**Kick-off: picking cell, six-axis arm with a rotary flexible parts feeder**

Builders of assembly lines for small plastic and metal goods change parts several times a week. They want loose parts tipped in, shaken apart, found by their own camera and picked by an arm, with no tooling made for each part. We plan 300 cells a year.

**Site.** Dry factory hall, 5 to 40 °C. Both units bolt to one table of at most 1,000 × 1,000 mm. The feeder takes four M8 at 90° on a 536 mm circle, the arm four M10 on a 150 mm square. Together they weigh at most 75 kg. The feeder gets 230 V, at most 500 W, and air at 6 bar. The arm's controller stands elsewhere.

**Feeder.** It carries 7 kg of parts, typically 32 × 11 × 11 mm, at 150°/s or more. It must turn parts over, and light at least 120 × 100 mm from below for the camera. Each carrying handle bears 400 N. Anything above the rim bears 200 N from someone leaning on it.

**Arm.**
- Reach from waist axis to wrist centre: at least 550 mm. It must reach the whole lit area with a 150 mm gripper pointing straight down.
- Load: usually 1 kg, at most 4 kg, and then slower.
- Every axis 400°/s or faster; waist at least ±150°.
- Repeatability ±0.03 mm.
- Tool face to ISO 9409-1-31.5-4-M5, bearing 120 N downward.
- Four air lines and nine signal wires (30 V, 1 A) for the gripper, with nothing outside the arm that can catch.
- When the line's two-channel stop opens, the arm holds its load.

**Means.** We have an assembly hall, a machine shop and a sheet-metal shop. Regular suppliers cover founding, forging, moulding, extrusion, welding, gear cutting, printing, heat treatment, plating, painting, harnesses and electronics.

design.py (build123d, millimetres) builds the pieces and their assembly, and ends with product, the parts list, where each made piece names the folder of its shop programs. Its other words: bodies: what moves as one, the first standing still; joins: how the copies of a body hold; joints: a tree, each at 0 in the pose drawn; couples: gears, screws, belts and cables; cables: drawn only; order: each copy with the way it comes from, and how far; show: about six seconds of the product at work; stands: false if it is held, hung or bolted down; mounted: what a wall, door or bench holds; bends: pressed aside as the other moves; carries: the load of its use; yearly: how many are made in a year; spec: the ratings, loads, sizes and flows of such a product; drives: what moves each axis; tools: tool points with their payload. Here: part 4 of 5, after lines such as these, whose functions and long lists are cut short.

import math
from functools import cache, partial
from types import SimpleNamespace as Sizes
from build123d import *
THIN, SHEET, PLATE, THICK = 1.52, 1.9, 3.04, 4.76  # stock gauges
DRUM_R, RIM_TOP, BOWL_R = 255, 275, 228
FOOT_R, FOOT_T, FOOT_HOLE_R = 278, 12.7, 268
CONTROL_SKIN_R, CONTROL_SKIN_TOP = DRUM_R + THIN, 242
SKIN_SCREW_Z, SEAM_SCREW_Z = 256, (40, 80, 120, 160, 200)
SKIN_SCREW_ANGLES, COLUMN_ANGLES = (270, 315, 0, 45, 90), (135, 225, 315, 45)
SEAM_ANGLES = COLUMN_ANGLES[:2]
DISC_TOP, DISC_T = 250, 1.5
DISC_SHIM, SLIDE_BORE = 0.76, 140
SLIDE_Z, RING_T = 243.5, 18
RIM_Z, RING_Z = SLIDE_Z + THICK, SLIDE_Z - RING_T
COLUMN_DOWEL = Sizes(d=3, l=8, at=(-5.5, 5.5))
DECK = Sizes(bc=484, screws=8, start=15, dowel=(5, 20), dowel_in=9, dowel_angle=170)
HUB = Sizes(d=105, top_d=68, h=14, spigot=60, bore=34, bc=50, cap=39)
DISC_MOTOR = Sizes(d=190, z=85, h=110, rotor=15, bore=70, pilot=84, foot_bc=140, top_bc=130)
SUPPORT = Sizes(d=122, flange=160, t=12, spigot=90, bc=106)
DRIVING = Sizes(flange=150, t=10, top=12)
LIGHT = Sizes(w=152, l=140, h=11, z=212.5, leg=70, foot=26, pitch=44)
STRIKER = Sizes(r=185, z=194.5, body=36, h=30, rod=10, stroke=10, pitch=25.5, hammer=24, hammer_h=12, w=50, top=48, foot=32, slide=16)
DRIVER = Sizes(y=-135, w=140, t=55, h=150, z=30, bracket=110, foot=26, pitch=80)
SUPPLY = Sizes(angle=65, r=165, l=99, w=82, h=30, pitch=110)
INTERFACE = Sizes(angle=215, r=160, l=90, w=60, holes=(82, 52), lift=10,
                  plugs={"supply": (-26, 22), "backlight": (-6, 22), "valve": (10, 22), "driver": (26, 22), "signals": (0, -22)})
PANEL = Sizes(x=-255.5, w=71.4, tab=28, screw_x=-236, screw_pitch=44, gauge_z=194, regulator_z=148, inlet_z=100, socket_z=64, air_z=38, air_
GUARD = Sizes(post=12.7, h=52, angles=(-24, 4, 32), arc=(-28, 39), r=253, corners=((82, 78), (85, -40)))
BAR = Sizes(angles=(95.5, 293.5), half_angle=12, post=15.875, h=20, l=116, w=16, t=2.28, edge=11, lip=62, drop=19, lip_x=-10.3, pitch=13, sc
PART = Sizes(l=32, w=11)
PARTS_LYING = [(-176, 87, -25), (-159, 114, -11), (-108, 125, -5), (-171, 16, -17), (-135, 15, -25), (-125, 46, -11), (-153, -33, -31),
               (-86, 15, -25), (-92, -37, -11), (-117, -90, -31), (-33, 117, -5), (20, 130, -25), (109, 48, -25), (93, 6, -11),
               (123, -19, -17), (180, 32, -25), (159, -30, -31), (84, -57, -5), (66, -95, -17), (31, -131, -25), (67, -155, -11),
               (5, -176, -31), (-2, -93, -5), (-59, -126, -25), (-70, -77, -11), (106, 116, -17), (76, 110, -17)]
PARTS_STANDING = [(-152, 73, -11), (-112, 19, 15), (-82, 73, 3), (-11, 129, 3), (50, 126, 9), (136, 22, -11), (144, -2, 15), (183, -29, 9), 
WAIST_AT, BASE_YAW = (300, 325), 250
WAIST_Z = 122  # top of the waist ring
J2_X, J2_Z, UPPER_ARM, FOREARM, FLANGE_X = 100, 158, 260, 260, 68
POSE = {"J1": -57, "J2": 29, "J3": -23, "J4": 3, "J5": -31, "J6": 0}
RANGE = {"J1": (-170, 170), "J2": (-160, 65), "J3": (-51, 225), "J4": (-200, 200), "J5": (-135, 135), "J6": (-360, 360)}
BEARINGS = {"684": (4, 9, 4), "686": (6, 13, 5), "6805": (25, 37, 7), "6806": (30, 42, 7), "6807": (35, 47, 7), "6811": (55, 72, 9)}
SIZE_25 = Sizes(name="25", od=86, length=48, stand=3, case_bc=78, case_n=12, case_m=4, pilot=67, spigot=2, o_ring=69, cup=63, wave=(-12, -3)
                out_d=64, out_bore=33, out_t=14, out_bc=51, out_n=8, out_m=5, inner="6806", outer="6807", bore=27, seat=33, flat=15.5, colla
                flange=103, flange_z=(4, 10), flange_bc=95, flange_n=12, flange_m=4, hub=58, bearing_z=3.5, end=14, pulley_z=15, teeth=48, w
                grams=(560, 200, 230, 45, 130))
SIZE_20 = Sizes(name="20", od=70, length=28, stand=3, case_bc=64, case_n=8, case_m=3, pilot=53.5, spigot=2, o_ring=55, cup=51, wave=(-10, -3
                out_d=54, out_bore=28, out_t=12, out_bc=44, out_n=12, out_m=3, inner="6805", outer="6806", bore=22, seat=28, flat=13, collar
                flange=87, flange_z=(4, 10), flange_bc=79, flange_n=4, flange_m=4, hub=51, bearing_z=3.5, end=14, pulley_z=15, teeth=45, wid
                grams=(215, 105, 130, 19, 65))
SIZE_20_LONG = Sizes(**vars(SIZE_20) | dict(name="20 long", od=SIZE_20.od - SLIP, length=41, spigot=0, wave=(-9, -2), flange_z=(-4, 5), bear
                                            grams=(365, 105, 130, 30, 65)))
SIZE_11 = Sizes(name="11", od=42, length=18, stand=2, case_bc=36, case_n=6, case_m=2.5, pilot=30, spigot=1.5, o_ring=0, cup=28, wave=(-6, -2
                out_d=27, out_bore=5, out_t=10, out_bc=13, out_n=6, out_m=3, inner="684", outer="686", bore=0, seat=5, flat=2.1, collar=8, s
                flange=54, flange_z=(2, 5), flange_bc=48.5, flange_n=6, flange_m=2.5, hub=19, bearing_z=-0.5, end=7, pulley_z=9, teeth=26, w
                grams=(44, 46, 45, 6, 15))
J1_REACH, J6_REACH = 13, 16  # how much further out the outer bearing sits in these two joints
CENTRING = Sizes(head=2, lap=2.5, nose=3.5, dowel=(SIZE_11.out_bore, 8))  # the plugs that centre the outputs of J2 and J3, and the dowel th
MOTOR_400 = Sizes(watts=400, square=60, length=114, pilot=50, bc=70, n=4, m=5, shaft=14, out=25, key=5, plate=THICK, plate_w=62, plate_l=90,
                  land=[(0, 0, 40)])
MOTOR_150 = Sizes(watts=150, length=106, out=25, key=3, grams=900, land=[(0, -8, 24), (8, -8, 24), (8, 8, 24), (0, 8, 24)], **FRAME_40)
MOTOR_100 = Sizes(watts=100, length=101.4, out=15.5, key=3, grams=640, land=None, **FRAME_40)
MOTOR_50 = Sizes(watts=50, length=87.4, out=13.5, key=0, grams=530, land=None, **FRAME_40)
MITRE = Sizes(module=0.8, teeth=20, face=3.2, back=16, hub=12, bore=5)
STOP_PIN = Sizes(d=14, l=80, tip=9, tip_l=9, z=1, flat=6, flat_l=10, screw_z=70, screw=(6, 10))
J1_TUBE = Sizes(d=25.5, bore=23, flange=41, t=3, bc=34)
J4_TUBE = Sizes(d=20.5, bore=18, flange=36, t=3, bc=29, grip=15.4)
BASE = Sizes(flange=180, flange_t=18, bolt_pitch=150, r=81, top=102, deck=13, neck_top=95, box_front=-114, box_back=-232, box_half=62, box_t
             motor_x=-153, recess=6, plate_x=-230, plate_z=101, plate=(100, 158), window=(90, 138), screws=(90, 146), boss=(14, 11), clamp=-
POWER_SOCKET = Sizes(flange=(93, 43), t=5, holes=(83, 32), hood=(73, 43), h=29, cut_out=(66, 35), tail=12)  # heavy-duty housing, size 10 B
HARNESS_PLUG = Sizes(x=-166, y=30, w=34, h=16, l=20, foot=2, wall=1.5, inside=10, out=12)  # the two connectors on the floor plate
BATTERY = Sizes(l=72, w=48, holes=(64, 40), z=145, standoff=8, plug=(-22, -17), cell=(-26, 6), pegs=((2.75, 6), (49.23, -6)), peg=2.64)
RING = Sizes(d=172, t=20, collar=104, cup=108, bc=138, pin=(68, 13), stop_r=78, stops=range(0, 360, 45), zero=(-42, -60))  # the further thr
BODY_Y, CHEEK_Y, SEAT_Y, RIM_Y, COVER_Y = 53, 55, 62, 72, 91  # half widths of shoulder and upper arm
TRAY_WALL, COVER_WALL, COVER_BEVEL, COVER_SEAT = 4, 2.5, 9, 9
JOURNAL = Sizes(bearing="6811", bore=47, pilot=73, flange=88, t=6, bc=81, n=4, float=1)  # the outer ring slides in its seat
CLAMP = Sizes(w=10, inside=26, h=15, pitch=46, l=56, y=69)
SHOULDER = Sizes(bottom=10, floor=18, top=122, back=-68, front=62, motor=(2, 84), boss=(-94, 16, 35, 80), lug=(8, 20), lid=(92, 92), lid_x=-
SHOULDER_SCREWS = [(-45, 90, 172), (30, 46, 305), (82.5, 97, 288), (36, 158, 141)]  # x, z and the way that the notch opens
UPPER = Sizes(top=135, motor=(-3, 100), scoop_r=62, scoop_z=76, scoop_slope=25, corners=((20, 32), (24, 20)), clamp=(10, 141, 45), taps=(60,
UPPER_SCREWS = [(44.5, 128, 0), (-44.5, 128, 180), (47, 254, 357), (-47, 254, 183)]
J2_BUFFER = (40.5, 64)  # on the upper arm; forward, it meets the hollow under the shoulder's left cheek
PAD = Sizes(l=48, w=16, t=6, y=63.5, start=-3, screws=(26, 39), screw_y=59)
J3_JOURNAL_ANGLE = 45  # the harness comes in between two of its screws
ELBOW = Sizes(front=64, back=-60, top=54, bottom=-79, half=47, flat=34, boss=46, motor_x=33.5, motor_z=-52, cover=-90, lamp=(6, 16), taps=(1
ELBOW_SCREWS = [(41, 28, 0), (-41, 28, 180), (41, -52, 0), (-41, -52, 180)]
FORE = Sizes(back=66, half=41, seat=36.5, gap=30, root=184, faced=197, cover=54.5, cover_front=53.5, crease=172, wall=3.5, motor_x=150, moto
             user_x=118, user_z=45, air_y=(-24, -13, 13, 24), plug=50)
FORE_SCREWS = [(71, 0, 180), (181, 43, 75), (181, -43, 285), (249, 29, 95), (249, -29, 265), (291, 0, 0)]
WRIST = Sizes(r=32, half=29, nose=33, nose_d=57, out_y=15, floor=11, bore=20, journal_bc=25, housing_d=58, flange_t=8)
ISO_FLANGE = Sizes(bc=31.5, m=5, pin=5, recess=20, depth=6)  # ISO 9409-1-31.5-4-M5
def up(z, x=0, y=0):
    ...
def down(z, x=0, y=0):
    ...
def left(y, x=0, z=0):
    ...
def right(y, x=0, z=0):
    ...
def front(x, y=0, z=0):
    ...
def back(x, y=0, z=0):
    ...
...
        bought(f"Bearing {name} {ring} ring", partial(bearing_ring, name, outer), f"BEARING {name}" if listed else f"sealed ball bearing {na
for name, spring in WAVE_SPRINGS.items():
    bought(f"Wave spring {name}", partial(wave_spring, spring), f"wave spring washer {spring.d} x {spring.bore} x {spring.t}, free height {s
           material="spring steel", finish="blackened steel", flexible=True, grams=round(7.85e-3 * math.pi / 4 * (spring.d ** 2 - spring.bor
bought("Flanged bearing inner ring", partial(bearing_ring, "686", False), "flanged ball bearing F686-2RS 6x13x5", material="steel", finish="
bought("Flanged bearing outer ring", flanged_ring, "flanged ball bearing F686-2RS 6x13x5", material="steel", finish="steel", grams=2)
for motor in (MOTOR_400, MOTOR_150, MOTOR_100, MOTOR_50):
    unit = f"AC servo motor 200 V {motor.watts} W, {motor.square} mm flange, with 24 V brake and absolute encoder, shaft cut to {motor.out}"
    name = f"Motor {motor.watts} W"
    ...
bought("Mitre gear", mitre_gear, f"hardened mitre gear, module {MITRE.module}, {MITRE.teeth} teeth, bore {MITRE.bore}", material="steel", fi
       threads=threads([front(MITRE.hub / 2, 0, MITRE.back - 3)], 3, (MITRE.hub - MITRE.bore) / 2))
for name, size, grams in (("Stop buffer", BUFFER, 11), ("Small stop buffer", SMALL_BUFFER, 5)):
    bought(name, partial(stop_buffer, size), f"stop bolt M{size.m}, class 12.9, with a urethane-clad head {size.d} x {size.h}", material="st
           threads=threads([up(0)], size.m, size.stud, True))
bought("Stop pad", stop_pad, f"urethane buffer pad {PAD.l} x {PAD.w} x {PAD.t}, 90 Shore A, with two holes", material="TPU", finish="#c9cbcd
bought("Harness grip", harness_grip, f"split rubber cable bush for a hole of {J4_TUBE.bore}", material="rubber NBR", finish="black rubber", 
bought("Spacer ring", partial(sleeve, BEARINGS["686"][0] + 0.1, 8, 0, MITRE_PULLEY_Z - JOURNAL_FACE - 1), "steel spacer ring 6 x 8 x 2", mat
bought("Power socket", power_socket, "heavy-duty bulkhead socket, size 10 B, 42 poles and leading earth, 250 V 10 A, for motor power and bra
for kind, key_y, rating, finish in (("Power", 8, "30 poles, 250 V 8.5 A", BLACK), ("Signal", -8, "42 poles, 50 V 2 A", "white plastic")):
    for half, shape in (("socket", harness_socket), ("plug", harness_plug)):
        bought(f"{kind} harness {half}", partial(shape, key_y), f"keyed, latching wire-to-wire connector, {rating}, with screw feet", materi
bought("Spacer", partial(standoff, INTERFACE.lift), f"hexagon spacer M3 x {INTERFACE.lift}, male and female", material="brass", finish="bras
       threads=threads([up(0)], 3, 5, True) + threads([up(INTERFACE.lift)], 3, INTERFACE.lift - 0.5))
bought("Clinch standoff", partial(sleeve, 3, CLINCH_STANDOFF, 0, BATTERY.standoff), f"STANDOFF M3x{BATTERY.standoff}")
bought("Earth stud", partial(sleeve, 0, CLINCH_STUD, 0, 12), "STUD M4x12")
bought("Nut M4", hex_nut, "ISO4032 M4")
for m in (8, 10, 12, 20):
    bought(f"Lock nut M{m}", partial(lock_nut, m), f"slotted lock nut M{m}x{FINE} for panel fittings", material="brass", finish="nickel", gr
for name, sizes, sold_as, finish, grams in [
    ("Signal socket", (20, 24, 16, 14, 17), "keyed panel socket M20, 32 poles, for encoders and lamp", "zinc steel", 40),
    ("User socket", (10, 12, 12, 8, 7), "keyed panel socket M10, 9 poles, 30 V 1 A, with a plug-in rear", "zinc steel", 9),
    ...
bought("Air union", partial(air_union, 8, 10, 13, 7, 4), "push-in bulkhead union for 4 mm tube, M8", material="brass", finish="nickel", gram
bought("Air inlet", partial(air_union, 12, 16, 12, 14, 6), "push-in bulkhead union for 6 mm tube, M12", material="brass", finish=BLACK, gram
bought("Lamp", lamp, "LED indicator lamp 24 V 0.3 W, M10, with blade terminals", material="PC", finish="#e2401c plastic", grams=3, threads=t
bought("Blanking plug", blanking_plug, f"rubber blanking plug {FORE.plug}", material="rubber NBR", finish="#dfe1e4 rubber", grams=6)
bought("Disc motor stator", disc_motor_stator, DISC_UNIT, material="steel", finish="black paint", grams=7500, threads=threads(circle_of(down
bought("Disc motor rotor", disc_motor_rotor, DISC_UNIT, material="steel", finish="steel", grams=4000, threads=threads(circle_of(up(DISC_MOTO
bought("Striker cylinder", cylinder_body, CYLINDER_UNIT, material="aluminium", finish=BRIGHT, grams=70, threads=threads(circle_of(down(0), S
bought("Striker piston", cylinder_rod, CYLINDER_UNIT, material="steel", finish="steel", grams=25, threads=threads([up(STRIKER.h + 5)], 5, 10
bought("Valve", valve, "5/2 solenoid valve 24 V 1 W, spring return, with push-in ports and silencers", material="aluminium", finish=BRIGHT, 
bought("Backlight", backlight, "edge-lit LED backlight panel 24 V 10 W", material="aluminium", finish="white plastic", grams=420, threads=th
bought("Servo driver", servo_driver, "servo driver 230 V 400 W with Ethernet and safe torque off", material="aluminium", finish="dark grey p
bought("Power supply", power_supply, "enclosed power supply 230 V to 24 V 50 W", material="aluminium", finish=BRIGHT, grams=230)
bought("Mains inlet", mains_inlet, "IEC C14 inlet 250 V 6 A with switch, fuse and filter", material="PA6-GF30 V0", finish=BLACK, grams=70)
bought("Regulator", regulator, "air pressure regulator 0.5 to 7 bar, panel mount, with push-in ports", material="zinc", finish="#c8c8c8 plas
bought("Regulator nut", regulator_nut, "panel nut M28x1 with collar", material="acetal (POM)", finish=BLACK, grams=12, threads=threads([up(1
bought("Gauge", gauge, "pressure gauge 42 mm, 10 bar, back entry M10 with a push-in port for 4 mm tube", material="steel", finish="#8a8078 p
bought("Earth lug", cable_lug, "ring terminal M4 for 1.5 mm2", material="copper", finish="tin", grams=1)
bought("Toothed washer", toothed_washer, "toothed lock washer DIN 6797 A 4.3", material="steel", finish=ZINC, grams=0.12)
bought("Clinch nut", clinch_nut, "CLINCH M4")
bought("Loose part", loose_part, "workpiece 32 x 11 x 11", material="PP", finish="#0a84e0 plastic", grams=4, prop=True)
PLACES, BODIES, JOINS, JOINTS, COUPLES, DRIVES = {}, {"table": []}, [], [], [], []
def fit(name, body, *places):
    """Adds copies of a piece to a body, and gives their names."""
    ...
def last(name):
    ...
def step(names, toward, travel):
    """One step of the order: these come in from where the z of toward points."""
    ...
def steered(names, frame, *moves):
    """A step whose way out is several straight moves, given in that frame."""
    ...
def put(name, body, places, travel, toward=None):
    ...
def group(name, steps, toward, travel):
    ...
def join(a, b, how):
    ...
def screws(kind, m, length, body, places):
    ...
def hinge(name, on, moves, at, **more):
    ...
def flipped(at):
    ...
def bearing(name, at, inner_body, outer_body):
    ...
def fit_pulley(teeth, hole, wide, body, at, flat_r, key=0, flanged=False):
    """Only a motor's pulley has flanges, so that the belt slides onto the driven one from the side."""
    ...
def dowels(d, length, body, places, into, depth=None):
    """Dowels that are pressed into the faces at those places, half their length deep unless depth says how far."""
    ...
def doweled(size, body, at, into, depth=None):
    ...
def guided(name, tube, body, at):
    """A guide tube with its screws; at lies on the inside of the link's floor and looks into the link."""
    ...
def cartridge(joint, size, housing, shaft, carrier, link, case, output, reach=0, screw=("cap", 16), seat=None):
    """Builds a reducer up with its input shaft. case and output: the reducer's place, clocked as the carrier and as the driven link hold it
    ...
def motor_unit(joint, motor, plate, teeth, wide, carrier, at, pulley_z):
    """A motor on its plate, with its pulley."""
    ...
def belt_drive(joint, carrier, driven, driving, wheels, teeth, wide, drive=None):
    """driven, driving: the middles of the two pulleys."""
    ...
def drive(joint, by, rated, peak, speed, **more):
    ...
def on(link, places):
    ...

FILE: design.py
def support(link, carrier, at):
    """The far side of a fork: journal and bearing, pushed in together. at lies on the cheek's seat."""
    journal = fit("Journal", carrier, at)
    rings = bearing(JOURNAL.bearing, at * up(BODY_Y - SEAT_Y - BEARINGS[JOURNAL.bearing][2]), carrier, link)
    join(rings[0], journal[0], "press")
    return [*group(f"{link} journal", [{"put": journal}, step(rings, flipped(at), 15)], at, 40), screws("cap", 4, 12, carrier, circle_of(at * up(JOURNAL.t), JOURNAL.bc, JOURNAL.n))]


def cover(name, body, at, holes, m, length, seat, dodge=()):
    return [steered(fit(name, body, at), at, *dodge, (0, 0, 30)), screws("cap", m, length, body, [at * Pos(x, y, seat) for x, y, _ in holes])]


def board_on_posts(name, size, at):
    return [put(name, "table", [at], 10), screws("button", 3, 6, "table", corners_of(at * up(1.6), *size.holes))]


def clamped(body, at, length=8):
    return [put("Harness clamp", body, [at], 20), screws("button", 4, length, body, pair_of(at * up(THIN), CLAMP.pitch))]


def clinched(name, sheet, places, travel, toward=None):
    pressed = put(name, "table", places, travel, toward)
    for copy in pressed["put"]:
        join(copy, last(sheet), "press")
    return pressed


def panel_fitting(name, m, places, travel):
    """Screwed into a tapped panel, and locked by a nut behind it."""
    return [put(name, "table", places, travel), put(f"Lock nut M{m}", "table", [at * down(-PLATE) for at in places], 25)]


def earth_lug(at):
    return [put("Toothed washer", "table", [at], 12), put("Earth lug", "table", [at * up(0.5)], 12)]


def earth_screw(at):
    return [*earth_lug(at), screws("button", 4, 10, "table", [at * up(1.5)])]


AXES = {}
for name, carrier, link, at in [("J1", "table", "shoulder", ON_SHOULDER), ("J2", "shoulder", "upper arm", ON_UPPER_ARM * right(0)), ("J3", "upper arm", "elbow", ON_ELBOW * right(0)),
                                ("J4", "elbow", "forearm", ON_FOREARM * front(J4_OUT)), ("J5", "forearm", "wrist", ON_WRIST * right(0)), ("J6", "wrist", "flange", ON_FLANGE * front(FLANGE_X - WRIST.flange_t))]:
    AXES[name] = len(JOINTS)
    hinge(name, carrier, link, at, range=[end - POSE[name] for end in RANGE[name]])


def build_feeder():
    above, below, t = up(0), down(0), "table"
    order = [{"put": fit("Feeder base", t, above)}]

    motor_at, rotor_top = up(DISC_MOTOR.z), DISC_MOTOR.z + DISC_MOTOR.h
    motor = fit("Disc motor stator", t, motor_at) + fit("Disc motor rotor", "disc", motor_at)
    order += group("disc drive", [{"put": fit("Motor support", t, up(FOOT_T))}, step(motor, above, 10),
                                  screws("cap", 6, 20, t, circle_of(down(DISC_MOTOR.z - SUPPORT.t), DISC_MOTOR.foot_bc, 6))], above, 230)
    order += [screws("cap", 6, 16, t, circle_of(down(6.7), SUPPORT.bc, 6)),
              put("Driving flange", "disc", [up(rotor_top)], 40), screws("cap", 6, 20, "disc", circle_of(up(rotor_top + DRIVING.t), DISC_MOTOR.top_bc, 6))]
    hinge("disc", t, "disc", up(rotor_top))
    DRIVES.append({"joint": "disc", "by": motor, "rated": 15, "peak": 40, "speed": 180, "brake": False})

    rod_top = STRIKER_AT * up(STRIKER.h + 5)
    cylinder = fit("Striker cylinder", t, STRIKER_AT) + fit("Striker piston", "striker", STRIKER_AT)
    order += group("striker", [{"put": fit("Striker bracket", t, above)}, step(cylinder, above, 10), screws("cap", 5, 12, t, STRIKER_SCREWS),
                               put("Hammer", "striker", [rod_top], 10), screws("cap", 5, 12, "striker", [rod_top * up(STRIKER.hammer_h - 6)]),
                               put("Valve", t, [VALVE_AT], 10), screws("cap", 3, 22, t, raised(VALVE_SCREWS, 18))], above, 250)
    order += [screws("cap", 5, 12, t, raised(STRIKER_FOOT, PLATE))]
    JOINTS.append({"name": "striker", "type": "slide", "on": t, "moves": "striker", "at": xyz(rod_top), "axis": [0, 0, 1], "range": [0, STRIKER.stroke]})
    DRIVES.append({"joint": "striker", "by": cylinder, "rated": 170, "peak": 188, "speed": 500, "brake": False})

    light = [{"put": fit("Backlight", t, LIGHT_AT * up(LIGHT.z))}]
    for at in LIGHT_LEGS:
        light += [put("Light leg", t, [at], 10, at * front(0)), screws("button", 4, 8, t, on(at, LIGHT_SCREWS))]
    order += group("backlight", light, above, 250)
    order += group("driver", [{"put": fit("Servo driver", t, DRIVER_AT)}, put("Driver bracket", t, [DRIVER_AT], 10, DRIVER_AT * front(0)), screws("button", 4, 8, t, on(DRIVER_AT, DRIVER_SCREWS))], above, 250)
    feet = [hole for at in LIGHT_LEGS for hole in leg_feet(at, LIGHT.foot, LIGHT.pitch)] + leg_feet(DRIVER_AT, DRIVER.foot, DRIVER.pitch)
    order += [screws("cap", 5, 12, t, raised(feet, SHEET)), put("Power supply", t, [SUPPLY_AT], 250), screws("button", 4, 10, t, pair_of(SUPPLY_AT * up(2), SUPPLY.pitch)),
              put("Spacer", t, corners_of(INTERFACE_AT, *INTERFACE.holes), 8), *board_on_posts("Interface board", INTERFACE, INTERFACE_AT * up(INTERFACE.lift)),
              *earth_screw(EARTH_AT), *earth_screw(BOND_AT)]

    out = on_panel(0)
    deck = [{"put": fit("Support ring", t, up(RING_Z))}]
    deck += group("control panel", [
        {"put": fit("Control panel", t, above)},
        *(clinched("Clinch nut", "Control panel", [at * tab for at in PANEL_SCREWS], 5) for tab in (up(FOOT_T + PLATE), down(RING_Z - PLATE))),
        put("Regulator", t, [on_panel(PANEL.regulator_z)], 50, flipped(out)), put("Regulator nut", t, [on_panel(PANEL.regulator_z)], 45),
        *panel_fitting("Gauge", 10, [on_panel(PANEL.gauge_z)], 20), put("Mains inlet", t, [on_panel(PANEL.inlet_z)], 45), screws("button", 3, 6, t, raised(INLET_SCREWS, 3)),
        *panel_fitting("Ethernet socket", 20, PANEL_SOCKETS[:1], 25), *panel_fitting("Stop and signal socket", 20, PANEL_SOCKETS[1:], 25), *panel_fitting("Air inlet", 12, [AIR_INLET], 20)], out, 70)
    deck += [screws("cap", 4, 20, t, raised(PANEL_SCREWS, SLIDE_Z - 4.7))]
    for k, (at, pin) in enumerate(zip(COLUMNS, COLUMN_DOWELS)):
        column = fit("Column", t, at * up(FOOT_T))
        deck += group(f"column {k + 1}", [{"put": column}, *(dowels(COLUMN_DOWEL.d, COLUMN_DOWEL.l, t, [pin * end], column[0]) for end in (down(FOOT_T), up(RING_Z)))], below, 10)
    deck += [screws("cap", 6, 25, t, raised(COLUMNS, SLIDE_Z - 6.7)), *earth_screw(COLUMN_BOND), dowels(*DECK.dowel, t, raised(DECK_DOWELS, SLIDE_Z), "Support ring-1", DECK.dowel_in)]
    deck += group("slide plate", [{"put": fit("Slide plate", t, up(SLIDE_Z))}, put("Window frame", t, [WINDOW_AT * up(SLIDE_Z - THICK)], 10, below),
                                   screws("sunk", 4, 10, t, raised(WINDOW_SCREWS, RIM_Z - 0.22)), put("Window", t, [WINDOW_AT * up(SLIDE_Z)], 10)], above, 30)
    join("Window-1", "Window frame-1", "glue")
    deck += [screws("sunk", 4, 12, t, raised(DECK_SCREWS, RIM_Z - 0.22))]
    order += group("deck", deck, above, 260)
    order += [screws("cap", 6, 16, t, [at * down(6.7) for at in COLUMNS]), screws("cap", 4, 14, t, [at * down(4.7) for at in PANEL_SCREWS])]

    hub_top = DISC_TOP + HUB.h
    order += [put("Disc shim", "disc", [up(DISC_TOP - DISC_T - DISC_SHIM)], 35), put("Disc", "disc", [up(DISC_TOP - DISC_T)], 35),
              *group("hub", [{"put": fit("Locking flange", "disc", up(DISC_TOP))}, put("Hub cap", "disc", [up(hub_top)], 15)], above, 20),
              screws("cap", 5, 16, "disc", circle_of(up(hub_top - 5), HUB.bc, 4))]
    join("Hub cap-1", "Locking flange-1", "press")

    order += [put("Rim", t, [above], 40), put("Main skin", t, [above], 280), put("Control skin", t, [above], 280)]
    order += [screws("button", 4, 10, t, [outward(DRUM_R, a, SKIN_SCREW_Z)]) for a in SKIN_SCREW_ANGLES]
    order += [screws("button", 4, 12, t, seam_screws(CONTROL_SKIN_R, a)) for a in SEAM_ANGLES]
    order += [put("Toothed washer", t, [SKIN_BOND], 10), screws("button", 4, 10, t, [SKIN_BOND * up(0.5)])]
    order += [put("Handle", t, HANDLES, 20), screws("cap", 6, 16, t, raised(HANDLE_FEET, -6.7))]

    lying = [up(DISC_TOP + PART.w / 2, x, y) * turn(a) for x, y, a in PARTS_LYING]
    standing = [up(DISC_TOP + PART.l / 2, x, y) * turn(a) * Rot(0, 90, 0) for x, y, a in PARTS_STANDING]
    parts = fit("Loose part", "disc", *lying, *standing)
    for name in parts:  # they ride round with the disc as they lie
        join(name, "Disc-1", "rests")
    order += [step(parts, above, 40), put("Bar post", t, BAR_POSTS, 10)]
    bars = [[{"put": fit("Rim bar", t, bar)}, clinched("Clinch nut", "Rim bar", [bar * at * down(-BAR.t) for at in BLADE_SCREWS], 5)] for bar in BARS]
    blade = [put("Diverter blade", t, BARS[:1], 10, BARS[0] * back(0)), screws("button", 4, 6, t, on(BARS[0], raised(BLADE_SCREWS, THIN)))]
    order += group("diverter", bars[0] + blade, above, 60) + group("spare bar", bars[1], above, 30)
    order += [screws("cap", 5, 65, t, raised(BAR_POSTS, BAR.h + BAR.t)),
              put("Guard post", t, GUARD_POSTS, 10), put("Guard", t, [up(RIM_TOP + GUARD.h)], 10), screws("cap", 5, 100, t, raised(GUARD_POSTS, GUARD.h + THICK))]
    return order


def build_waist():
    t, s, case, motor = "table", SIZE_25, ON_BASE * J1_CASE, ON_BASE * J1_MOTOR
    above, below = up(0), down(0)
    order = [{"put": fit("Base", t, ON_BASE)}, doweled(s, t, ON_BASE * up(BASE.top, *RING.pin), "Base-1")]
    steps = cartridge("J1", s, "Waist ring", "J1 shaft", t, "shoulder", case, ON_SHOULDER * J1_IN_SHOULDER, J1_REACH, ("cap", 18))
    wheel_steps, wheel = fit_pulley(s.teeth, s.seat, s.wide, "J1 input", case * up(s.pulley_z + J1_REACH), s.flat)
    order += group("J1 cartridge", steps + wheel_steps, above, 130)
    order += [screws("cap", 6, 25, t, circle_of(ON_BASE * up(WAIST_Z - 7), RING.bc, 8)), put("Stop buffer", t, [ON_BASE * up(WAIST_Z, RING.stop_r)], 20)]
    steps, by, pinion = motor_unit("J1", MOTOR_400, "Large motor plate", 30, s.wide, t, motor, BIG_PULLEY_Z)
    steps += [belt_drive("J1", t, case * up(s.pulley_z + J1_REACH + s.wide / 2), motor * up(BIG_PULLEY_Z + s.wide / 2), [pinion, wheel], (s.teeth, 30), s.belt)]
    order += [*group("J1 motor", steps, below, 190), screws("button", 5, 14, t, ears(motor * up(THICK), MOTOR_400))]
    drive("J1", by, 70, 127, 450)

    m, length = STOP_PIN.screw
    order += group("shoulder", [{"put": fit("Shoulder", "shoulder", ON_SHOULDER)}, put("Stop pin", "shoulder", [ON_SHOULDER * up(STOP_PIN.z, -RING.stop_r) * turn(180)], STOP_PIN.l + 2),
                                screws("set", m, length, "shoulder", [ON_SHOULDER * back(-RING.stop_r - STOP_PIN.flat - length, 0, STOP_PIN.screw_z)])], above, 60)
    lid = ON_SHOULDER * LID_AT
    return order + [screws("cap", 5, 14, "shoulder", on(ON_SHOULDER, output_screws(J1_IN_SHOULDER, s))), *guided("J1 tube", J1_TUBE, "shoulder", ON_SHOULDER * up(SHOULDER.floor)),
                    put("Shoulder lid", "shoulder", [lid], 100), screws("button", 4, 8, "shoulder", corners_of(lid * up(SHEET), *SHOULDER.lid_screws))]


def build_pitch_joint(joint, size, housing, shaft, carrier, link, case, journal, motor, motor_at, plate, case_screw, output_screw, flange_screw, plate_screw):
    """J2 and J3: cartridge and motor from the left, the output's screws and the journal from the right."""
    output, pinion_z = LINK[link] * left(case.position.Y), size.pulley_z - size.flange_z[0]
    case, motor_at = LINK[carrier] * case, LINK[carrier] * motor_at
    order = [doweled(size, carrier, flange_pin(case * up(size.flange_z[0]), size), last(carrier.capitalize()))]
    steps = cartridge(joint, size, housing, shaft, carrier, link, case, output, screw=("cap", case_screw))
    wheel_steps, wheel = fit_pulley(size.teeth, size.seat, size.wide, f"{joint} input", case * up(size.pulley_z), size.flat)
    order += group(f"{joint} cartridge", steps + wheel_steps, case, size.length + 30)
    order += [screws("cap", size.flange_m, flange_screw, carrier, circle_of(case * up(size.flange_z[1]), size.flange_bc, size.flange_n)),
              screws("cap", size.out_m, output_screw, link, output_screws(output, size))]
    order += support(link, carrier, LINK[carrier] * journal)
    steps, by, pinion = motor_unit(joint, motor, plate, 30, size.wide, carrier, motor_at, pinion_z)
    steps += [belt_drive(joint, carrier, case * up(size.pulley_z + size.wide / 2), motor_at * up(pinion_z + size.wide / 2), [pinion, wheel], (size.teeth, 30), size.belt)]
    order += [*group(f"{joint} motor", steps, motor_at, motor.length + 20), screws("button", motor.slot_m, plate_screw, carrier, ears(motor_at * up(motor.plate), motor))]
    return order, by


def piloted(name, link, size, face_y):
    """A link with the plug that centres its reducer; face_y is where the output's face lies."""
    casting = fit(link.capitalize(), link, LINK[link])
    plug = put(name, link, [LINK[link] * right(FLOOR[size.name] - face_y)], 90)
    join(plug["put"][0], casting[0], "press")
    return [{"put": casting}, plug]


def build_upper_arm():
    order = []
    for side, holes in PAD_SCREWS.items():
        seat = ON_SHOULDER * pad_seat(side)
        order += [put("Stop pad", "shoulder", [seat if side > 0 else seat * down(PAD.t)], 10, seat), screws("button", 3, 12, "shoulder", on(ON_SHOULDER, raised(holes, PAD.t)))]
        join(last("Stop pad"), "Shoulder-1", "glue")
    order += group("upper arm", piloted("J2 pilot", "upper arm", SIZE_25, BARREL_OUT), ON_UPPER_ARM, 130)
    order += [put("Stop buffer", "upper arm", [ON_UPPER_ARM * left(BODY_Y, *J2_BUFFER)], 20), put("Small stop buffer", "upper arm", [ON_UPPER_ARM * J3_BUFFER], 10)]
    steps, by = build_pitch_joint("J2", SIZE_25, "J2 housing", "J2 shaft", "shoulder", "upper arm", J2_CASE, J2_JOURNAL, MOTOR_400, J2_MOTOR, "Large motor plate", 18, 14, 12, 14)
    drive("J2", by, 70, 127, 450)
    return order + steps


def build_elbow():
    order = group("elbow", [*piloted("J3 pilot", "elbow", SIZE_20_LONG, ELBOW_OUT), screws("cap", 6, 10, "elbow", on(ON_ELBOW, J3_BOLTS)), put("Lamp", "elbow", [ON_ELBOW * LAMP_AT], 15)], ON_UPPER_ARM, 160)
    steps, by = build_pitch_joint("J3", SIZE_20_LONG, "J3 housing", "J3 shaft", "upper arm", "elbow", J3_CASE, J3_JOURNAL, MOTOR_150, J3_MOTOR, "J3 motor plate", 12, 14, 16, 10)
    drive("J3", by, 25, 56, 514)  # the motor gives 0.48 x 45 / 30 x 50 x 0.7 = 25 N m, and 75 at its peak, which the amplifier limits
    return order + steps


def build_forearm():
    s, case, motor, ahead, teeth = SIZE_20, ON_ELBOW * J4_CASE, ON_ELBOW * J4_MOTOR, ON_ELBOW * front(0), 33
    order = [doweled(s, "elbow", flange_pin(case * down(s.flange_z[1]), s), "Elbow-1")]
    steps = cartridge("J4", s, "Elbow housing", "Elbow shaft", "elbow", "forearm", case, ON_FOREARM * J4_CASE)
    wheel_steps, wheel = fit_pulley(s.teeth, s.seat, s.wide, "J4 input", case * up(s.pulley_z), s.flat)
    order += group("J4 cartridge", steps + wheel_steps, ahead, 40)
    order += [screws("cap", s.flange_m, 14, "elbow", circle_of(case * down(s.flange_z[0]), s.flange_bc, s.flange_n))]
    steps, by, pinion = motor_unit("J4", MOTOR_100, "Small motor plate", teeth, s.wide, "elbow", motor, SMALL_PULLEY_Z)
    steps += [belt_drive("J4", "elbow", case * up(s.pulley_z + s.wide / 2), motor * up(SMALL_PULLEY_Z + s.wide / 2), [pinion, wheel], (s.teeth, teeth), s.belt)]
    order += [*group("J4 motor", steps, flipped(ahead), 115), screws("cap", 3, 8, "elbow", ears(flipped(motor), MOTOR_100))]
    drive("J4", by, 7, 21, 549)  # 0.32 x 45 / 33 = 0.43 N m at the input, of which the unit's own drag takes 0.2

    order += [put("Forearm", "forearm", [ON_FOREARM], 40, ahead)]
    floor = ON_FOREARM * front(J4_OUT + FLOOR["20"])
    order += [screws("cap", s.out_m, 14, "forearm", on(ON_FOREARM, output_screws(J4_CASE, s))), *guided("J4 tube", J4_TUBE, "forearm", floor),
              put("Harness grip", "forearm", [floor * up(J4_TUBE.t)], 12), put("Air union", "forearm", on(ON_FOREARM, AIR_AT), 10),
              put("User socket", "forearm", [ON_FOREARM * USER_AT], 10), put("Blanking plug", "forearm", [ON_FOREARM * front(FORE.root)], 10)]
    join("Harness grip-1", "J4 tube-1", "press")
    join("Blanking plug-1", "Forearm-1", "press")
    return order

def build_wrist():
    s, case, output = SIZE_11, ON_FOREARM * J5_CASE, ON_WRIST * left(WRIST.out_y + SIZE_11.length)
    order = group("wrist", [{"put": fit("Wrist", "wrist", ON_WRIST)}, dowels(*CENTRING.dowel, "wrist", [output * up(-s.length)], "Wrist-1")], ON_FOREARM * front(0), 80)
    order += [doweled(s, "forearm", flange_pin(case * up(s.flange_z[0]), s), "Forearm-1"),
              doweled(s, "wrist", flange_pin(ON_WRIST * front(WRIST.nose), s), "Wrist-1")]
    steps = cartridge("J5", s, "J5 housing", "J5 shaft", "forearm", "wrist", case, output, screw=("button", 10))
    wheel_steps, wheel = fit_pulley(s.teeth, s.seat, s.wide, "J5 input", case * up(s.pulley_z), s.flat)
    order += group("J5 cartridge", steps + wheel_steps, case, 35)
    order += [screws("button", s.flange_m, 8, "forearm", circle_of(case * up(s.flange_z[1]), s.flange_bc, s.flange_n)), screws("button", s.out_m, 8, "wrist", output_screws(output, s))]

    side, mitre = ON_WRIST * right(0), "mitre shaft"
    meshed = side * turn(180 / MITRE.teeth)
    journal, axle = fit("Wrist journal", "wrist", side)[0], fit("Mitre shaft", mitre, meshed)[0]
    pressed = []
    for face in (side * up(JOURNAL_FACE), side * down(JOURNAL_NOSE)):
        rings = fit("Flanged bearing inner ring", mitre, face * up(1 - BEARINGS["686"][2])) + fit("Flanged bearing outer ring", "wrist", face)
        pressed += [step(rings, face, 20)]
        join(rings[0], axle, "press")
        join(rings[1], journal, "press")
    rings = bearing("6806", side * up(FORE.gap + 1), "wrist", "forearm")
    join(rings[0], journal, "press")
    # A sleeve through the empty outer seat backs the nose's bearing as the shaft goes in; a flat ram then presses both rings of the outer one together.
    outer, inner = pressed
    steps = [{"put": [journal]}, inner, step([axle], flipped(side), 40), outer, step(rings, flipped(side), 40), put("Mitre gear", mitre, [meshed], 15, flipped(side)),
             screws("set", 3, 4, mitre, [meshed * front(s.flat + 4, 0, MITRE.back - 3)])]
    order += group("mitre journal", steps, side, 45)
    wheel_steps, mitre_wheel = fit_pulley(s.teeth, s.seat, s.wide, mitre, meshed * up(MITRE_PULLEY_Z), s.flat)
    order += [screws("button", 2.5, 14, "wrist", circle_of(side * up(JOURNAL_FACE), WRIST.journal_bc, 4)), put("Spacer ring", mitre, [side * up(JOURNAL_FACE + 1)], 15), *wheel_steps]
    hinge(mitre, "wrist", mitre, side * up(JOURNAL_FACE))

    case, nose = ON_WRIST * J6_CASE, ON_WRIST * front(0)
    steps = cartridge("J6", s, "J6 housing", "J6 shaft", "wrist", "flange", case, ON_FLANGE * J6_CASE, J6_REACH, ("cap", 10), J6_FLOOR - 3)
    steps += [put("Mitre gear", "J6 input", [nose], 15, case), screws("set", 3, 4, "J6 input", [nose * front(s.flat + 4, 0, MITRE.back - 3)])]
    order += group("J6 cartridge", steps, nose, 40)
    flange = ON_FLANGE * front(FLANGE_X - WRIST.flange_t)
    order += [screws("cap", 3, 28, "wrist", circle_of(case * down(J6_MOUTH + 3), s.flange_bc, 4)), put("Tool flange", "flange", [flange], 10),
              screws("button", s.out_m, 6, "flange", circle_of(flange * up(WRIST.flange_t - ISO_FLANGE.depth), s.out_bc, s.out_n))]
    COUPLES.append({"follows": mitre, "drive": "J6 input", "ratio": 1, "between": ["Mitre gear-1", "Mitre gear-2"]})

    for joint, at, teeth, driven, driven_at, follows in (("J5", J5_MOTOR, 20, wheel, ON_FOREARM * J5_CASE * up(s.pulley_z), None), ("J6", J6_MOTOR, 26, mitre_wheel, side * up(MITRE_PULLEY_Z), mitre)):
        motor = ON_FOREARM * at
        steps, by, pinion = motor_unit(joint, MOTOR_50, "Wrist motor plate", teeth, s.wide, "forearm", motor, SMALL_PULLEY_Z)
        steps += [belt_drive(joint, "forearm", driven_at * up(s.wide / 2), motor * up(SMALL_PULLEY_Z + s.wide / 2), [pinion, driven], (s.teeth, teeth), s.belt, follows)]
        order += [*group(f"{joint} motor", steps, motor, 105), screws("button", 3, 8, "forearm", ears(motor * up(PLATE), MOTOR_50, in_line=True))]
        drive(joint, by, 5.5, 8.3, 553) if joint == "J5" else drive(joint, by, 3.5, 8.3, 720, **{"with": "J5"})
    return order


def close_arm():
    t, plate = "table", ON_BASE * CONNECTOR_AT
    order = [*clamped("shoulder", ON_SHOULDER * SHOULDER_CLAMP), *clamped("upper arm", ON_UPPER_ARM * UPPER_CLAMP), put("Harness bridge", "elbow", [ON_ELBOW * BRIDGE_AT], 10),
             screws("button", 4, 10, "elbow", on(ON_ELBOW, raised(BRIDGE_SCREWS, PLATE))), *clamped("elbow", ON_ELBOW * ELBOW_CLAMP, 6)]
    earth = plate * ARM_EARTH
    steps = [{"put": fit("Connector plate", t, plate)}, clinched("Clinch standoff", "Connector plate", corners_of(plate * BATTERY_AT, *BATTERY.holes), 10, plate),
             clinched("Earth stud", "Connector plate", [earth * up(-PLATE)], 15, plate), *panel_fitting("Air union", 8, on(plate, BASE_AIR_AT), 10)]
    steps += [put("Power socket", t, [plate * POWER_AT], 20), screws("button", 4, 8, t, corners_of(plate * POWER_AT * up(POWER_SOCKET.t), *POWER_SOCKET.holes))]
    for name, m, at in (("Signal socket", 20, SIGNAL_AT), ("User socket", 10, BASE_USER_AT)):
        steps += panel_fitting(name, m, [plate * at], 20)
    steps += [*earth_lug(earth), put("Nut M4", t, [earth * up(1.5)], 12), *board_on_posts("Battery board", BATTERY, plate * BATTERY_AT * up(BATTERY.standoff))]
    order += group("connector plate", steps, plate, 40)
    nuts = [ON_BASE * at * down(-SHEET) for at in FLOOR_NUTS]
    floor = [{"put": fit("Floor plate", t, ON_BASE * up(BASE.recess - SHEET))}, clinched("Clinch nut", "Floor plate", nuts, 5), *clamped(t, ON_BASE * BASE_CLAMP, 6)]
    for kind, at in (("Power", ON_BASE * POWER_PLUG_AT), ("Signal", ON_BASE * SIGNAL_PLUG_AT)):
        floor += [step(fit(f"{kind} harness socket", t, at) + fit(f"{kind} harness plug", t, at), at, 20), screws("button", 4, 6, t, pair_of(at * up(HARNESS_PLUG.foot), CLAMP.pitch))]
    order += [screws("button", 4, 10, t, corners_of(plate * up(PLATE), *BASE.screws)),
              *group("floor plate", floor, down(0), 30), screws("button", 4, 10, t, on(ON_BASE, floor_screws(BASE.recess - SHEET)))]
    order += cover("Right shoulder cover", "shoulder", ON_SHOULDER * right(RIM_Y), SHOULDER_SCREWS, 4, 16, COVER_SEAT, [(0, 0, 16), (0, 45, 0)])
    order += cover("Left shoulder cover", "shoulder", ON_SHOULDER * left(RIM_Y), [(x, -z, a) for x, z, a in SHOULDER_SCREWS], 4, 16, COVER_SEAT)
    for at in (right(RIM_Y), left(RIM_Y) * turn(180)):
        order += cover("Upper arm cover", "upper arm", ON_UPPER_ARM * at, UPPER_SCREWS, 4, 16, COVER_SEAT)
    for at in (right(FORE.half), left(FORE.half)):
        order += cover("Forearm cover", "forearm", ON_FOREARM * at, FORE_SCREWS, 3, 8, FORE_COVER_SEAT, [(0, 0, 2), (10, 0, 0)])
    return order + cover("Head cover", "elbow", ON_ELBOW * back(ELBOW.back) * turn(180), ELBOW_SCREWS, 4, 14, HEAD_SEAT)


ORDER = build_feeder() + group("arm", build_waist() + build_upper_arm() + build_elbow() + build_forearm() + build_wrist() + close_arm(), turn(45) * front(0), 500)


# ================================================================ cables and air tubes
BEND = 3.5  # diameters
POWER, SIGNAL, LIVE, EARTH, AIR = "black rubber", "grey plastic", "#c0281e plastic", "#7ab520 plastic", "#3d8fd1 plastic"
CABLES = []


def cable(d, finish, corners):
    """A cable along straight runs between corners (body, point), each of which is rounded; a third value says how far before the corner the bend begins."""
    ways = [(b[1] - a[1]).normalized() for a, b in zip(corners, corners[1:])]
    through = [(*corners[0], ways[0])]
    for (body, at, *given), before, after in zip(corners[1:], ways, ways[1:]):
        reach = given[0] if given else max(bend_reach(BEND * d, before, after), d)
        through += [(body, at - before * reach, before), (body, at + after * reach, after)]
    through.append((*corners[-1], ways[-1]))
    CABLES.append({"d": d, "finish": finish, "through": [[body, [round(v, 2) for v in at], [round(v, 4) for v in along]] for body, at, along in through]})


def bend_reach(radius, before, after):
    return radius * math.tan(math.radians(before.get_angle(after)) / 2)


def in_link(body, *points):
    return [(body, (LINK[body] * Pos(*point)).position) for point in points]


# The arm's harness is built and tested on the bench. Its leads are not jacketed: each is a set of loose, fine-stranded ETFE cores, greased, in a braid of 0.2.
# It is drawn in from the base, the small plugs of its far ends one behind the other, and plugs into two connectors on the floor plate.
# J1's belt is changed over the unplugged base end, and J4's after the five plugs and four air tubes of the forearm have been drawn back into the elbow.
LARGE_LEAD, SMALL_LEAD, ENCODER_LEAD, USER_LEAD, LAMP_LEAD, AIR_TUBE = 4, 3.4, 2.8, 4, 1.5, 4  # four cores of 1.3 and two of 1; six of 1; six of 0.8; nine of 0.9
# The bundle is 20 wide and 14 thick, and fills 35% of J1's tube; its last nine leads, 13.8 across, fill 37% of J4's.
# It is held on both sides of every joint: on the floor plate, on shoulder and upper arm, on the bridge in the elbow, and by the grip in the forearm.
# Between them it has slack: a loop on the base's floor, an S under the upper arm's right cover, and a loop under the elbow's roof.
# From mid-range J1 twists it 170 degrees in 510 mm, J2 113 in 300, J3 138 in 285 and J4 200 in 405. That shears a core by 0.45% at most,
# half of what a jacketed cable of 5.5 bears at 180 degrees a metre.
# It wears a chafing sleeve in the loops and silicone sheet under each clamp, and each branch is tied to it. Sleeve, wrap and ties are not drawn
BUNDLE_BEND, CORE_R = 20, 4.9  # radius of its middle line, and of the ring of eight leads round the user lead
FAN = Sizes(x=BASE.clamp - 44, z=24, wide=1.8, roll=(60, 72))
FLOOR_Z, TRAY_Y, LOOP_X = BASE.recess + CLAMP.h / 2, CLAMP.y + CLAMP.h / 2, ELBOW.back - PLATE - CLAMP.h / 2
J2_TWIST, J3_TWIST = -(70 + POSE["J2"]) / 3, -(90 + J3_JOURNAL_ANGLE + POSE["J3"]) / 3
# Its middle line in each link: a corner, and the degrees by which the bundle is twisted on the run to that corner.
ROUTE = {"table": [((BASE.clamp - 14, 0, FLOOR_Z), 0), ((-50, 0, FLOOR_Z), 0), ((-28, 60, FLOOR_Z), 0), ((46, 34, FLOOR_Z), 0), ((56, -10, FLOOR_Z), 0), ((0, 0, FLOOR_Z), 0)],
         "shoulder": [((0, 0, 34), 100 + POSE["J1"]), ((3, -TRAY_Y, 53), -10), ((26, -TRAY_Y, 102), -10),
                      ((SHOULDER.clamp[0], -TRAY_Y, SHOULDER.clamp[1]), 0), ((J2_X, -TRAY_Y, J2_Z), J2_TWIST)],
         "upper arm": [((0, -14, 0), J2_TWIST), ((-32, -32, 97), J2_TWIST), ((-28, -TRAY_Y, 103), -28), ((UPPER.clamp[0], -TRAY_Y, UPPER.clamp[1]), -28),
                       ((46, -TRAY_Y, 177), 0), ((-44, -TRAY_Y, 216), 0), ((0, -TRAY_Y, UPPER_ARM), J3_TWIST)],
         "elbow": [((0, -30, 0), J3_TWIST), ((LOOP_X, -30, 0), J3_TWIST), ((LOOP_X, 22, 0), 0), ((-62, 26, 35), 0), ((22, 3, 35), 0), ((22, -33, 15), 0),
                   ((-52, -30, 38), 0), ((-50, 0, 0), 0), ((24, 0, 0), 40)],
         "forearm": [((FORE.user_x, 0, 0), POSE["J4"])]}
HARNESS = [(body, at, twist) for body, corners in ROUTE.items() for at, twist in corners]


def lane(r, angle):
    """The harness's corners as they are met by the lead that lies at r and angle in the bundle; at angle 0 it lies on the bundle's edge."""
    points = [in_link(body, at)[0][1] for body, at, _ in HARNESS]
    ways = [(b - a).normalized() for a, b in zip(points, points[1:])]
    offset, found = Vector(*polar(r, BASE_YAW + 90)).rotate(Axis((0, 0, 0), ways[0]), angle), []
    for (body, _, twist), at, before, after in zip(HARNESS, points, ways[:1] + ways, ways + ways[-1:]):
        offset = offset.rotate(Axis((0, 0, 0), before), twist)
        mitre = offset - before * (offset.dot(before + after) / before.dot(before + after))
        offset = mitre - after * mitre.dot(after)
        found.append((body, at + mitre, max(bend_reach(BUNDLE_BEND, before, after) + mitre.dot(before), CLAMP.w / 2)))
    return found


def fanned(x, r, angle):
    """Behind the base's clamp the bundle opens and rolls over, which brings its power leads to one side and its signal leads to the other."""
    y, z = polar(FAN.wide * r, angle + FAN.roll[r > CORE_R])
    return x, y, FAN.z + z


def in_bundle(d, finish, head, seat, branch, tail):
    """From the points head in the base, along the harness to the corner branch, then by its own tail to its plug.
    branch: that corner's link and number, and how far before it the lead turns off."""
    body, number, early = branch
    corners = lane(*seat)
    end = [link for link, _, _ in HARNESS].index(body) + number
    corner, before = corners[end][1], corners[end - 1][1]
    cable(d, finish, in_link("table", *head) + [corners[0][:2], *corners[1:end], (body, corner + (before - corner).normalized() * early)] + in_link(body, *tail))


def arm_lead(d, finish, socket, drop, connector, pole, seat, branch, tail):
    """A pigtail from a socket of the connector plate, down at x = drop, to a connector on the floor plate; and the harness's lead from there on.
    pole: its place across and up that connector."""
    p, start = HARNESS_PLUG, (CONNECTOR_AT * socket).position
    rear, ahead, face, out = (tuple((connector * Pos(x, *pole)).position) for x in (-p.l / 2, -p.l / 2 - 14, p.l / 2 + p.out, p.l / 2 + p.out + 9))
    cable(d, finish, in_link("table", start, (drop, start.Y, start.Z), ahead, rear))
    in_bundle(d, finish, [face, out, fanned(FAN.x, *seat)], seat, branch, tail)


def plug_tail(at, motor, k, lead):
    """The last straight into a motor's plug."""
    plug = at * motor_plugs(motor)[k]
    return [tuple((plug * Pos(-lead, 0)).position), tuple(plug.position)]


def power_pin(k):
    """Where the lead on pin k leaves the back of the power socket."""
    return POWER_AT * Pos(7 * k - 10, 6, -POWER_SOCKET.tail)


def signal_pin(k):
    return SIGNAL_AT * Pos(*polar(6, 60 * k), -14)


# For the power and the encoder lead of J2 to J6: pin, pole, seat in the bundle, branch, and the way from there to the motor's plug.
MOTOR_LEADS = [((0, (-6, 3), (8.9, 218), ("shoulder", 1, 43), [(-48, -34, 36), *plug_tail(J2_MOTOR, MOTOR_400, 0, 24)]),
                (3, (-12, 13), (8.3, 141), ("shoulder", 1, 43), [(-38, -34, 47), *plug_tail(J2_MOTOR, MOTOR_400, 1, 14)])),
               ((5, (12, 13), (8, -13), ("upper arm", 1, 71), plug_tail(J3_MOTOR, MOTOR_150, 1, 22)),
                (4, (0, 13), (7.8, 14), ("upper arm", 1, 62), plug_tail(J3_MOTOR, MOTOR_150, 0, 16))),
               ((1, (0, 13), (8.1, 192), ("elbow", 2, 8), [(-42, 19, -9), *plug_tail(J4_MOTOR, MOTOR_100, 0, 16)]),
                (2, (-12, 8), (7.8, 166), ("elbow", 2, 18), plug_tail(J4_MOTOR, MOTOR_100, 1, 12))),
               ((4, (6, 13), (CORE_R, 0), ("forearm", 0, 7), [(111, -9, 26.5), *plug_tail(J5_MOTOR, MOTOR_50, 0, 20)]),
                (0, (6, 13), (CORE_R, 90), ("forearm", 0, 6), plug_tail(J5_MOTOR, MOTOR_50, 1, 18))),
               ((3, (6, 3), (CORE_R, 270), ("forearm", 0, 6), plug_tail(J6_MOTOR, MOTOR_50, 1, 20)),
                (1, (6, 3), (CORE_R, 180), ("forearm", 0, 5), plug_tail(J6_MOTOR, MOTOR_50, 0, 20)))]
DROPS = {"power": -204, "signal": -208, "lamp": -211, "user": -206, "air": -214}


def wire_arm():
    for d, finish, socket, k, lead in ((LARGE_LEAD, POWER, power_pin(1) * Pos(0, -12), 0, 16), (ENCODER_LEAD, SIGNAL, signal_pin(5), 1, 22)):
        start, (before, end) = (CONNECTOR_AT * socket).position, plug_tail(J1_MOTOR, MOTOR_400, k, lead)
        cable(d, finish, in_link("table", start, (before[0], start.Y, start.Z), before, end))
    for (power, encoder), d in zip(MOTOR_LEADS, (LARGE_LEAD, *[SMALL_LEAD] * 4)):
        arm_lead(d, POWER, power_pin(power[0]), DROPS["power"], POWER_PLUG_AT, *power[1:])
        arm_lead(ENCODER_LEAD, SIGNAL, signal_pin(encoder[0]), DROPS["signal"], SIGNAL_PLUG_AT, *encoder[1:])
    for side, finish, pole, angle in ((-1, LIVE, (0, 3), 52), (1, POWER, (0, 8), 37)):
        pin = (LAMP_AT * up(-12, 2 * side)).position
        tail = [(-40, 13 + side, 16), (pin.X, 13 + side, 16), (pin.X, pin.Y, 34), tuple(pin)]
        arm_lead(LAMP_LEAD, finish, SIGNAL_AT * up(-14, side), DROPS["lamp"], SIGNAL_PLUG_AT, pole, (7.9, angle), ("elbow", 2, 10 - side), tail)
    arm_lead(USER_LEAD, SIGNAL, BASE_USER_AT * up(-8), DROPS["user"], SIGNAL_PLUG_AT, (12, 5), (0, 0), ("forearm", 0, 0), [tuple((USER_AT * up(-8)).position)])
    for inlet, outlet, angle in zip(BASE_AIR_AT, AIR_AT, (135, 45, 315, 225)):
        start = (CONNECTOR_AT * inlet * up(-7)).position
        head = [start, (DROPS["air"], start.Y, start.Z), *(fanned(x, CORE_R, angle) for x in (HARNESS_PLUG.x - 20, FAN.x))]
        in_bundle(AIR_TUBE, AIR, head, (CORE_R, angle), ("forearm", 0, 0), [tuple((outlet * up(depth)).position) for depth in (-17, -7)])
    lug, earth = ARM_EARTH * Pos(16.5, 0, 1.6), POWER_AT * Pos(29, -6, -POWER_SOCKET.tail)
    cable(2.5, EARTH, in_link("table", *((CONNECTOR_AT * at).position for at in (earth, earth * up(-14), lug * Pos(15, 6, 22), lug * Pos(15, 0), lug))))
    plug, socket = BATTERY_AT * Pos(*BATTERY.plug, BATTERY.standoff + 1.6), SIGNAL_AT * Pos(0, -2.5, -14)
    cable(2, POWER, in_link("table", *((CONNECTOR_AT * at * up(z)).position for at, z in ((plug, 0), (plug, 9), (socket, -9), (socket, 0)))))


def link(d, finish, start, out, between, end, into):
    """A lead in the feeder: it leaves start and enters end along their z, straight for out and into."""
    cable(d, finish, [("table", Vector(at)) for at in (start.position, (start * up(out)).position, *between, (end * up(into)).position, end.position)])


def wire_feeder():
    def ring(r, z, *angles):
        return [(*polar(r, a), z) for a in angles]

    inlet = [on_panel(PANEL.inlet_z, y) * down(-38) for y in (-16, 0, 16)]
    terminal = [SUPPLY_AT * Pos(x, SUPPLY.l / 2 - 6, SUPPLY.h - 14) for x in (15, -15)]
    board = {name: INTERFACE_AT * Pos(*at, INTERFACE.lift + 1.6) for name, at in INTERFACE.plugs.items()}
    driver = {name: DRIVER_AT * at for name, at in DRIVER_PLUGS.items()}
    glands = [up(DISC_MOTOR.z) * at for at in DISC_MOTOR_GLANDS]
    link(3, EARTH, inlet[0], 45, [(-160, -50, 40)], EARTH_AT * front(16.5, 0, 1.6), 25)
    link(3, EARTH, BOND_AT * front(16.5, 0, 1.6), 50, [], COLUMN_BOND * front(16.5, 0, 1.6), 30)
    link(6, POWER, inlet[1], 60, [], driver["mains"], 60)
    link(6, POWER, inlet[2], 55, ring(113, 65, 160, 130, 100), terminal[0], 40)
    link(4, POWER, terminal[1], 25, ring(105, 50, 90, 130, 170), board["supply"], 30)
    link(3, POWER, board["backlight"], 60, ring(125, 112, 185, 160), LIGHT_AT * down(LIGHT.z, -20, -30), 70)
    link(3, POWER, board["valve"], 20, ring(105, 45, 250, 290, 330), VALVE_AT * back(-7.5, 41, 11), 32)
    link(4, SIGNAL, board["driver"], 32, [], driver["stop"], 25)
    link(5, SIGNAL, PANEL_SOCKETS[1] * down(-20), 30, [], board["signals"], 38)
    link(5, SIGNAL, PANEL_SOCKETS[0] * down(-20), 30, [], driver["Ethernet"], 50)
    link(6, POWER, driver["motor"], 45, [], glands[0], 35)
    link(5, SIGNAL, driver["encoder"], 28, [], glands[1], 30)

    regulator = [on_panel(PANEL.regulator_z) * at for at in REGULATOR_PORTS]
    valve_ports, cylinder = on(VALVE_AT, VALVE_PORTS), on(STRIKER_AT, CYLINDER_PORTS)
    link(6, AIR, AIR_INLET * down(-14), 60, [(PANEL.x + 74, -8.5, PANEL.inlet_z)], regulator[0], 29)
    link(4, AIR, regulator[1], 20, [], on_panel(PANEL.gauge_z) * down(-14), 51)
    link(4, AIR, regulator[2], 50, ring(118, 100, 165, 135, 105, 75, 45), valve_ports[1], 25)
    link(4, AIR, valve_ports[2], 26, [], cylinder[0], 17)
    link(4, AIR, valve_ports[0], 38, [], cylinder[1], 29)


wire_arm()
wire_feeder()

def copies(name):
    piece = SHAPES[name]()
    return [at * piece for at in PLACES[name]]


if __name__ == "__main__":
    assembly = Compound(children=[
        *copies("Feeder base"),  # Feeder base
        *copies("Column"),  # Column
        *copies("Support ring"),  # Support ring
        *copies("Motor support"),  # Motor support
        *copies("Driving flange"),  # Driving flange
        *copies("Hub cap"),  # Hub cap
        *copies("Bar post"),  # Bar post
        *copies("Hammer"),  # Hammer
        *copies("J2 housing"),  # J2 housing
        *copies("Elbow housing"),  # Elbow housing
        *copies("J5 housing"),  # J5 housing
        *copies("J6 housing"),  # J6 housing
        *copies("Waist ring"),  # Waist ring
        *copies("Journal"),  # Journal
        *copies("Wrist journal"),  # Wrist journal
        *copies("Rim"),  # Rim
        *copies("Locking flange"),  # Locking flange
        *copies("Slide plate"),  # Slide plate
        *copies("Window frame"),  # Window frame
        *copies("Guard"),  # Guard
        *copies("Control panel"),  # Control panel
        *copies("Main skin"),  # Main skin
        *copies("Control skin"),  # Control skin
        *copies("Handle"),  # Handle
        *copies("Guard post"),  # Guard post
        *copies("Rim bar"),  # Rim bar
        *copies("Diverter blade"),  # Diverter blade
        *copies("Harness clamp"),  # Harness clamp
        *copies("Disc shim"),  # Disc shim
        *copies("J1 tube"),  # J1 tube
        *copies("J4 tube"),  # J4 tube
        *copies("J3 housing"),  # J3 housing
        *copies("J2 pilot"),  # J2 pilot
        *copies("J3 pilot"),  # J3 pilot
        *copies("Large motor plate"),  # Large motor plate
        *copies("J3 motor plate"),  # J3 motor plate
        *copies("Small motor plate"),  # Small motor plate
        *copies("Wrist motor plate"),  # Wrist motor plate
        *copies("Light leg"),  # Light leg
        *copies("Driver bracket"),  # Driver bracket
        *copies("Striker bracket"),  # Striker bracket
        *copies("Floor plate"),  # Floor plate
        *copies("Connector plate"),  # Connector plate
        *copies("Harness bridge"),  # Harness bridge
        *copies("Shoulder lid"),  # Shoulder lid
        *copies("Window"),  # Window
        *copies("Disc"),  # Disc
        *copies("Base"),  # Base
        *copies("Shoulder"),  # Shoulder
        *copies("Upper arm"),  # Upper arm
        *copies("Elbow"),  # Elbow
        *copies("Forearm"),  # Forearm
        *copies("Wrist"),  # Wrist
        *copies("Left shoulder cover"),  # Left shoulder cover
        *copies("Right shoulder cover"),  # Right shoulder cover
        *copies("Upper arm cover"),  # Upper arm cover
        *copies("Forearm cover"),  # Forearm cover
        *copies("Head cover"),  # Head cover
        *copies("J1 shaft"),  # J1 shaft
        *copies("J2 shaft"),  # J2 shaft
        *copies("J3 shaft"),  # J3 shaft
        *copies("Elbow shaft"),  # Elbow shaft
        *copies("J5 shaft"),  # J5 shaft
        *copies("J6 shaft"),  # J6 shaft
        *copies("Mitre shaft"),  # Mitre shaft
        *copies("Stop pin"),  # Stop pin
        *copies("Tool flange"),  # Tool flange
        *copies("Interface board"),  # Interface board
        *copies("Battery board"),  # Battery board
        *copies("Circular spline 25"),  # Circular spline 25
        *copies("Crossed roller outer ring 25"),  # Crossed roller outer ring 25
        *copies("Crossed roller inner ring 25"),  # Crossed roller inner ring 25
        *copies("Flexspline 25"),  # Flexspline 25
        *copies("Wave generator 25"),  # Wave generator 25
        *copies("Lip seal 38"),  # Lip seal 38
        *copies("O ring 69"),  # O ring 69
        *copies("Circular spline 20 long"),  # Circular spline 20 long
        *copies("Crossed roller outer ring 20 long"),  # Crossed roller outer ring 20 long
        *copies("Crossed roller inner ring 20 long"),  # Crossed roller inner ring 20 long
        *copies("Flexspline 20 long"),  # Flexspline 20 long
        *copies("Wave generator 20 long"),  # Wave generator 20 long
        *copies("O ring 55"),  # O ring 55
        *copies("Circular spline 20"),  # Circular spline 20
        *copies("Crossed roller outer ring 20"),  # Crossed roller outer ring 20
        *copies("Crossed roller inner ring 20"),  # Crossed roller inner ring 20
        *copies("Flexspline 20"),  # Flexspline 20
        *copies("Wave generator 20"),  # Wave generator 20
        *copies("Circular spline 11"),  # Circular spline 11
        *copies("Crossed roller outer ring 11"),  # Crossed roller outer ring 11
        *copies("Crossed roller inner ring 11"),  # Crossed roller inner ring 11
        *copies("Flexspline 11"),  # Flexspline 11
        *copies("Wave generator 11"),  # Wave generator 11
        *copies("Bearing 684 inner ring"),  # Bearing 684 inner ring
        *copies("Bearing 684 outer ring"),  # Bearing 684 outer ring
        *copies("Bearing 686 inner ring"),  # Bearing 686 inner ring
        *copies("Bearing 686 outer ring"),  # Bearing 686 outer ring
        *copies("Bearing 6805 inner ring"),  # Bearing 6805 inner ring
        *copies("Bearing 6805 outer ring"),  # Bearing 6805 outer ring
        *copies("Bearing 6806 inner ring"),  # Bearing 6806 inner ring
        *copies("Bearing 6806 outer ring"),  # Bearing 6806 outer ring
        *copies("Bearing 6807 inner ring"),  # Bearing 6807 inner ring
        *copies("Bearing 6807 outer ring"),  # Bearing 6807 outer ring
        *copies("Bearing 6811 inner ring"),  # Bearing 6811 inner ring
        *copies("Bearing 6811 outer ring"),  # Bearing 6811 outer ring
        *copies("Wave spring 6807"),  # Wave spring 6807
        *copies("Wave spring 6806"),  # Wave spring 6806
        *copies("Wave spring 686"),  # Wave spring 686
        *copies("Flanged bearing inner ring"),  # Flanged bearing inner ring
        *copies("Flanged bearing outer ring"),  # Flanged bearing outer ring
        *copies("Motor 400 W stator"),  # Motor 400 W stator
        *copies("Motor 400 W rotor"),  # Motor 400 W rotor
        *copies("Motor 400 W brake"),  # Motor 400 W brake
        *copies("Motor 400 W encoder"),  # Motor 400 W encoder
        *copies("Motor 150 W stator"),  # Motor 150 W stator
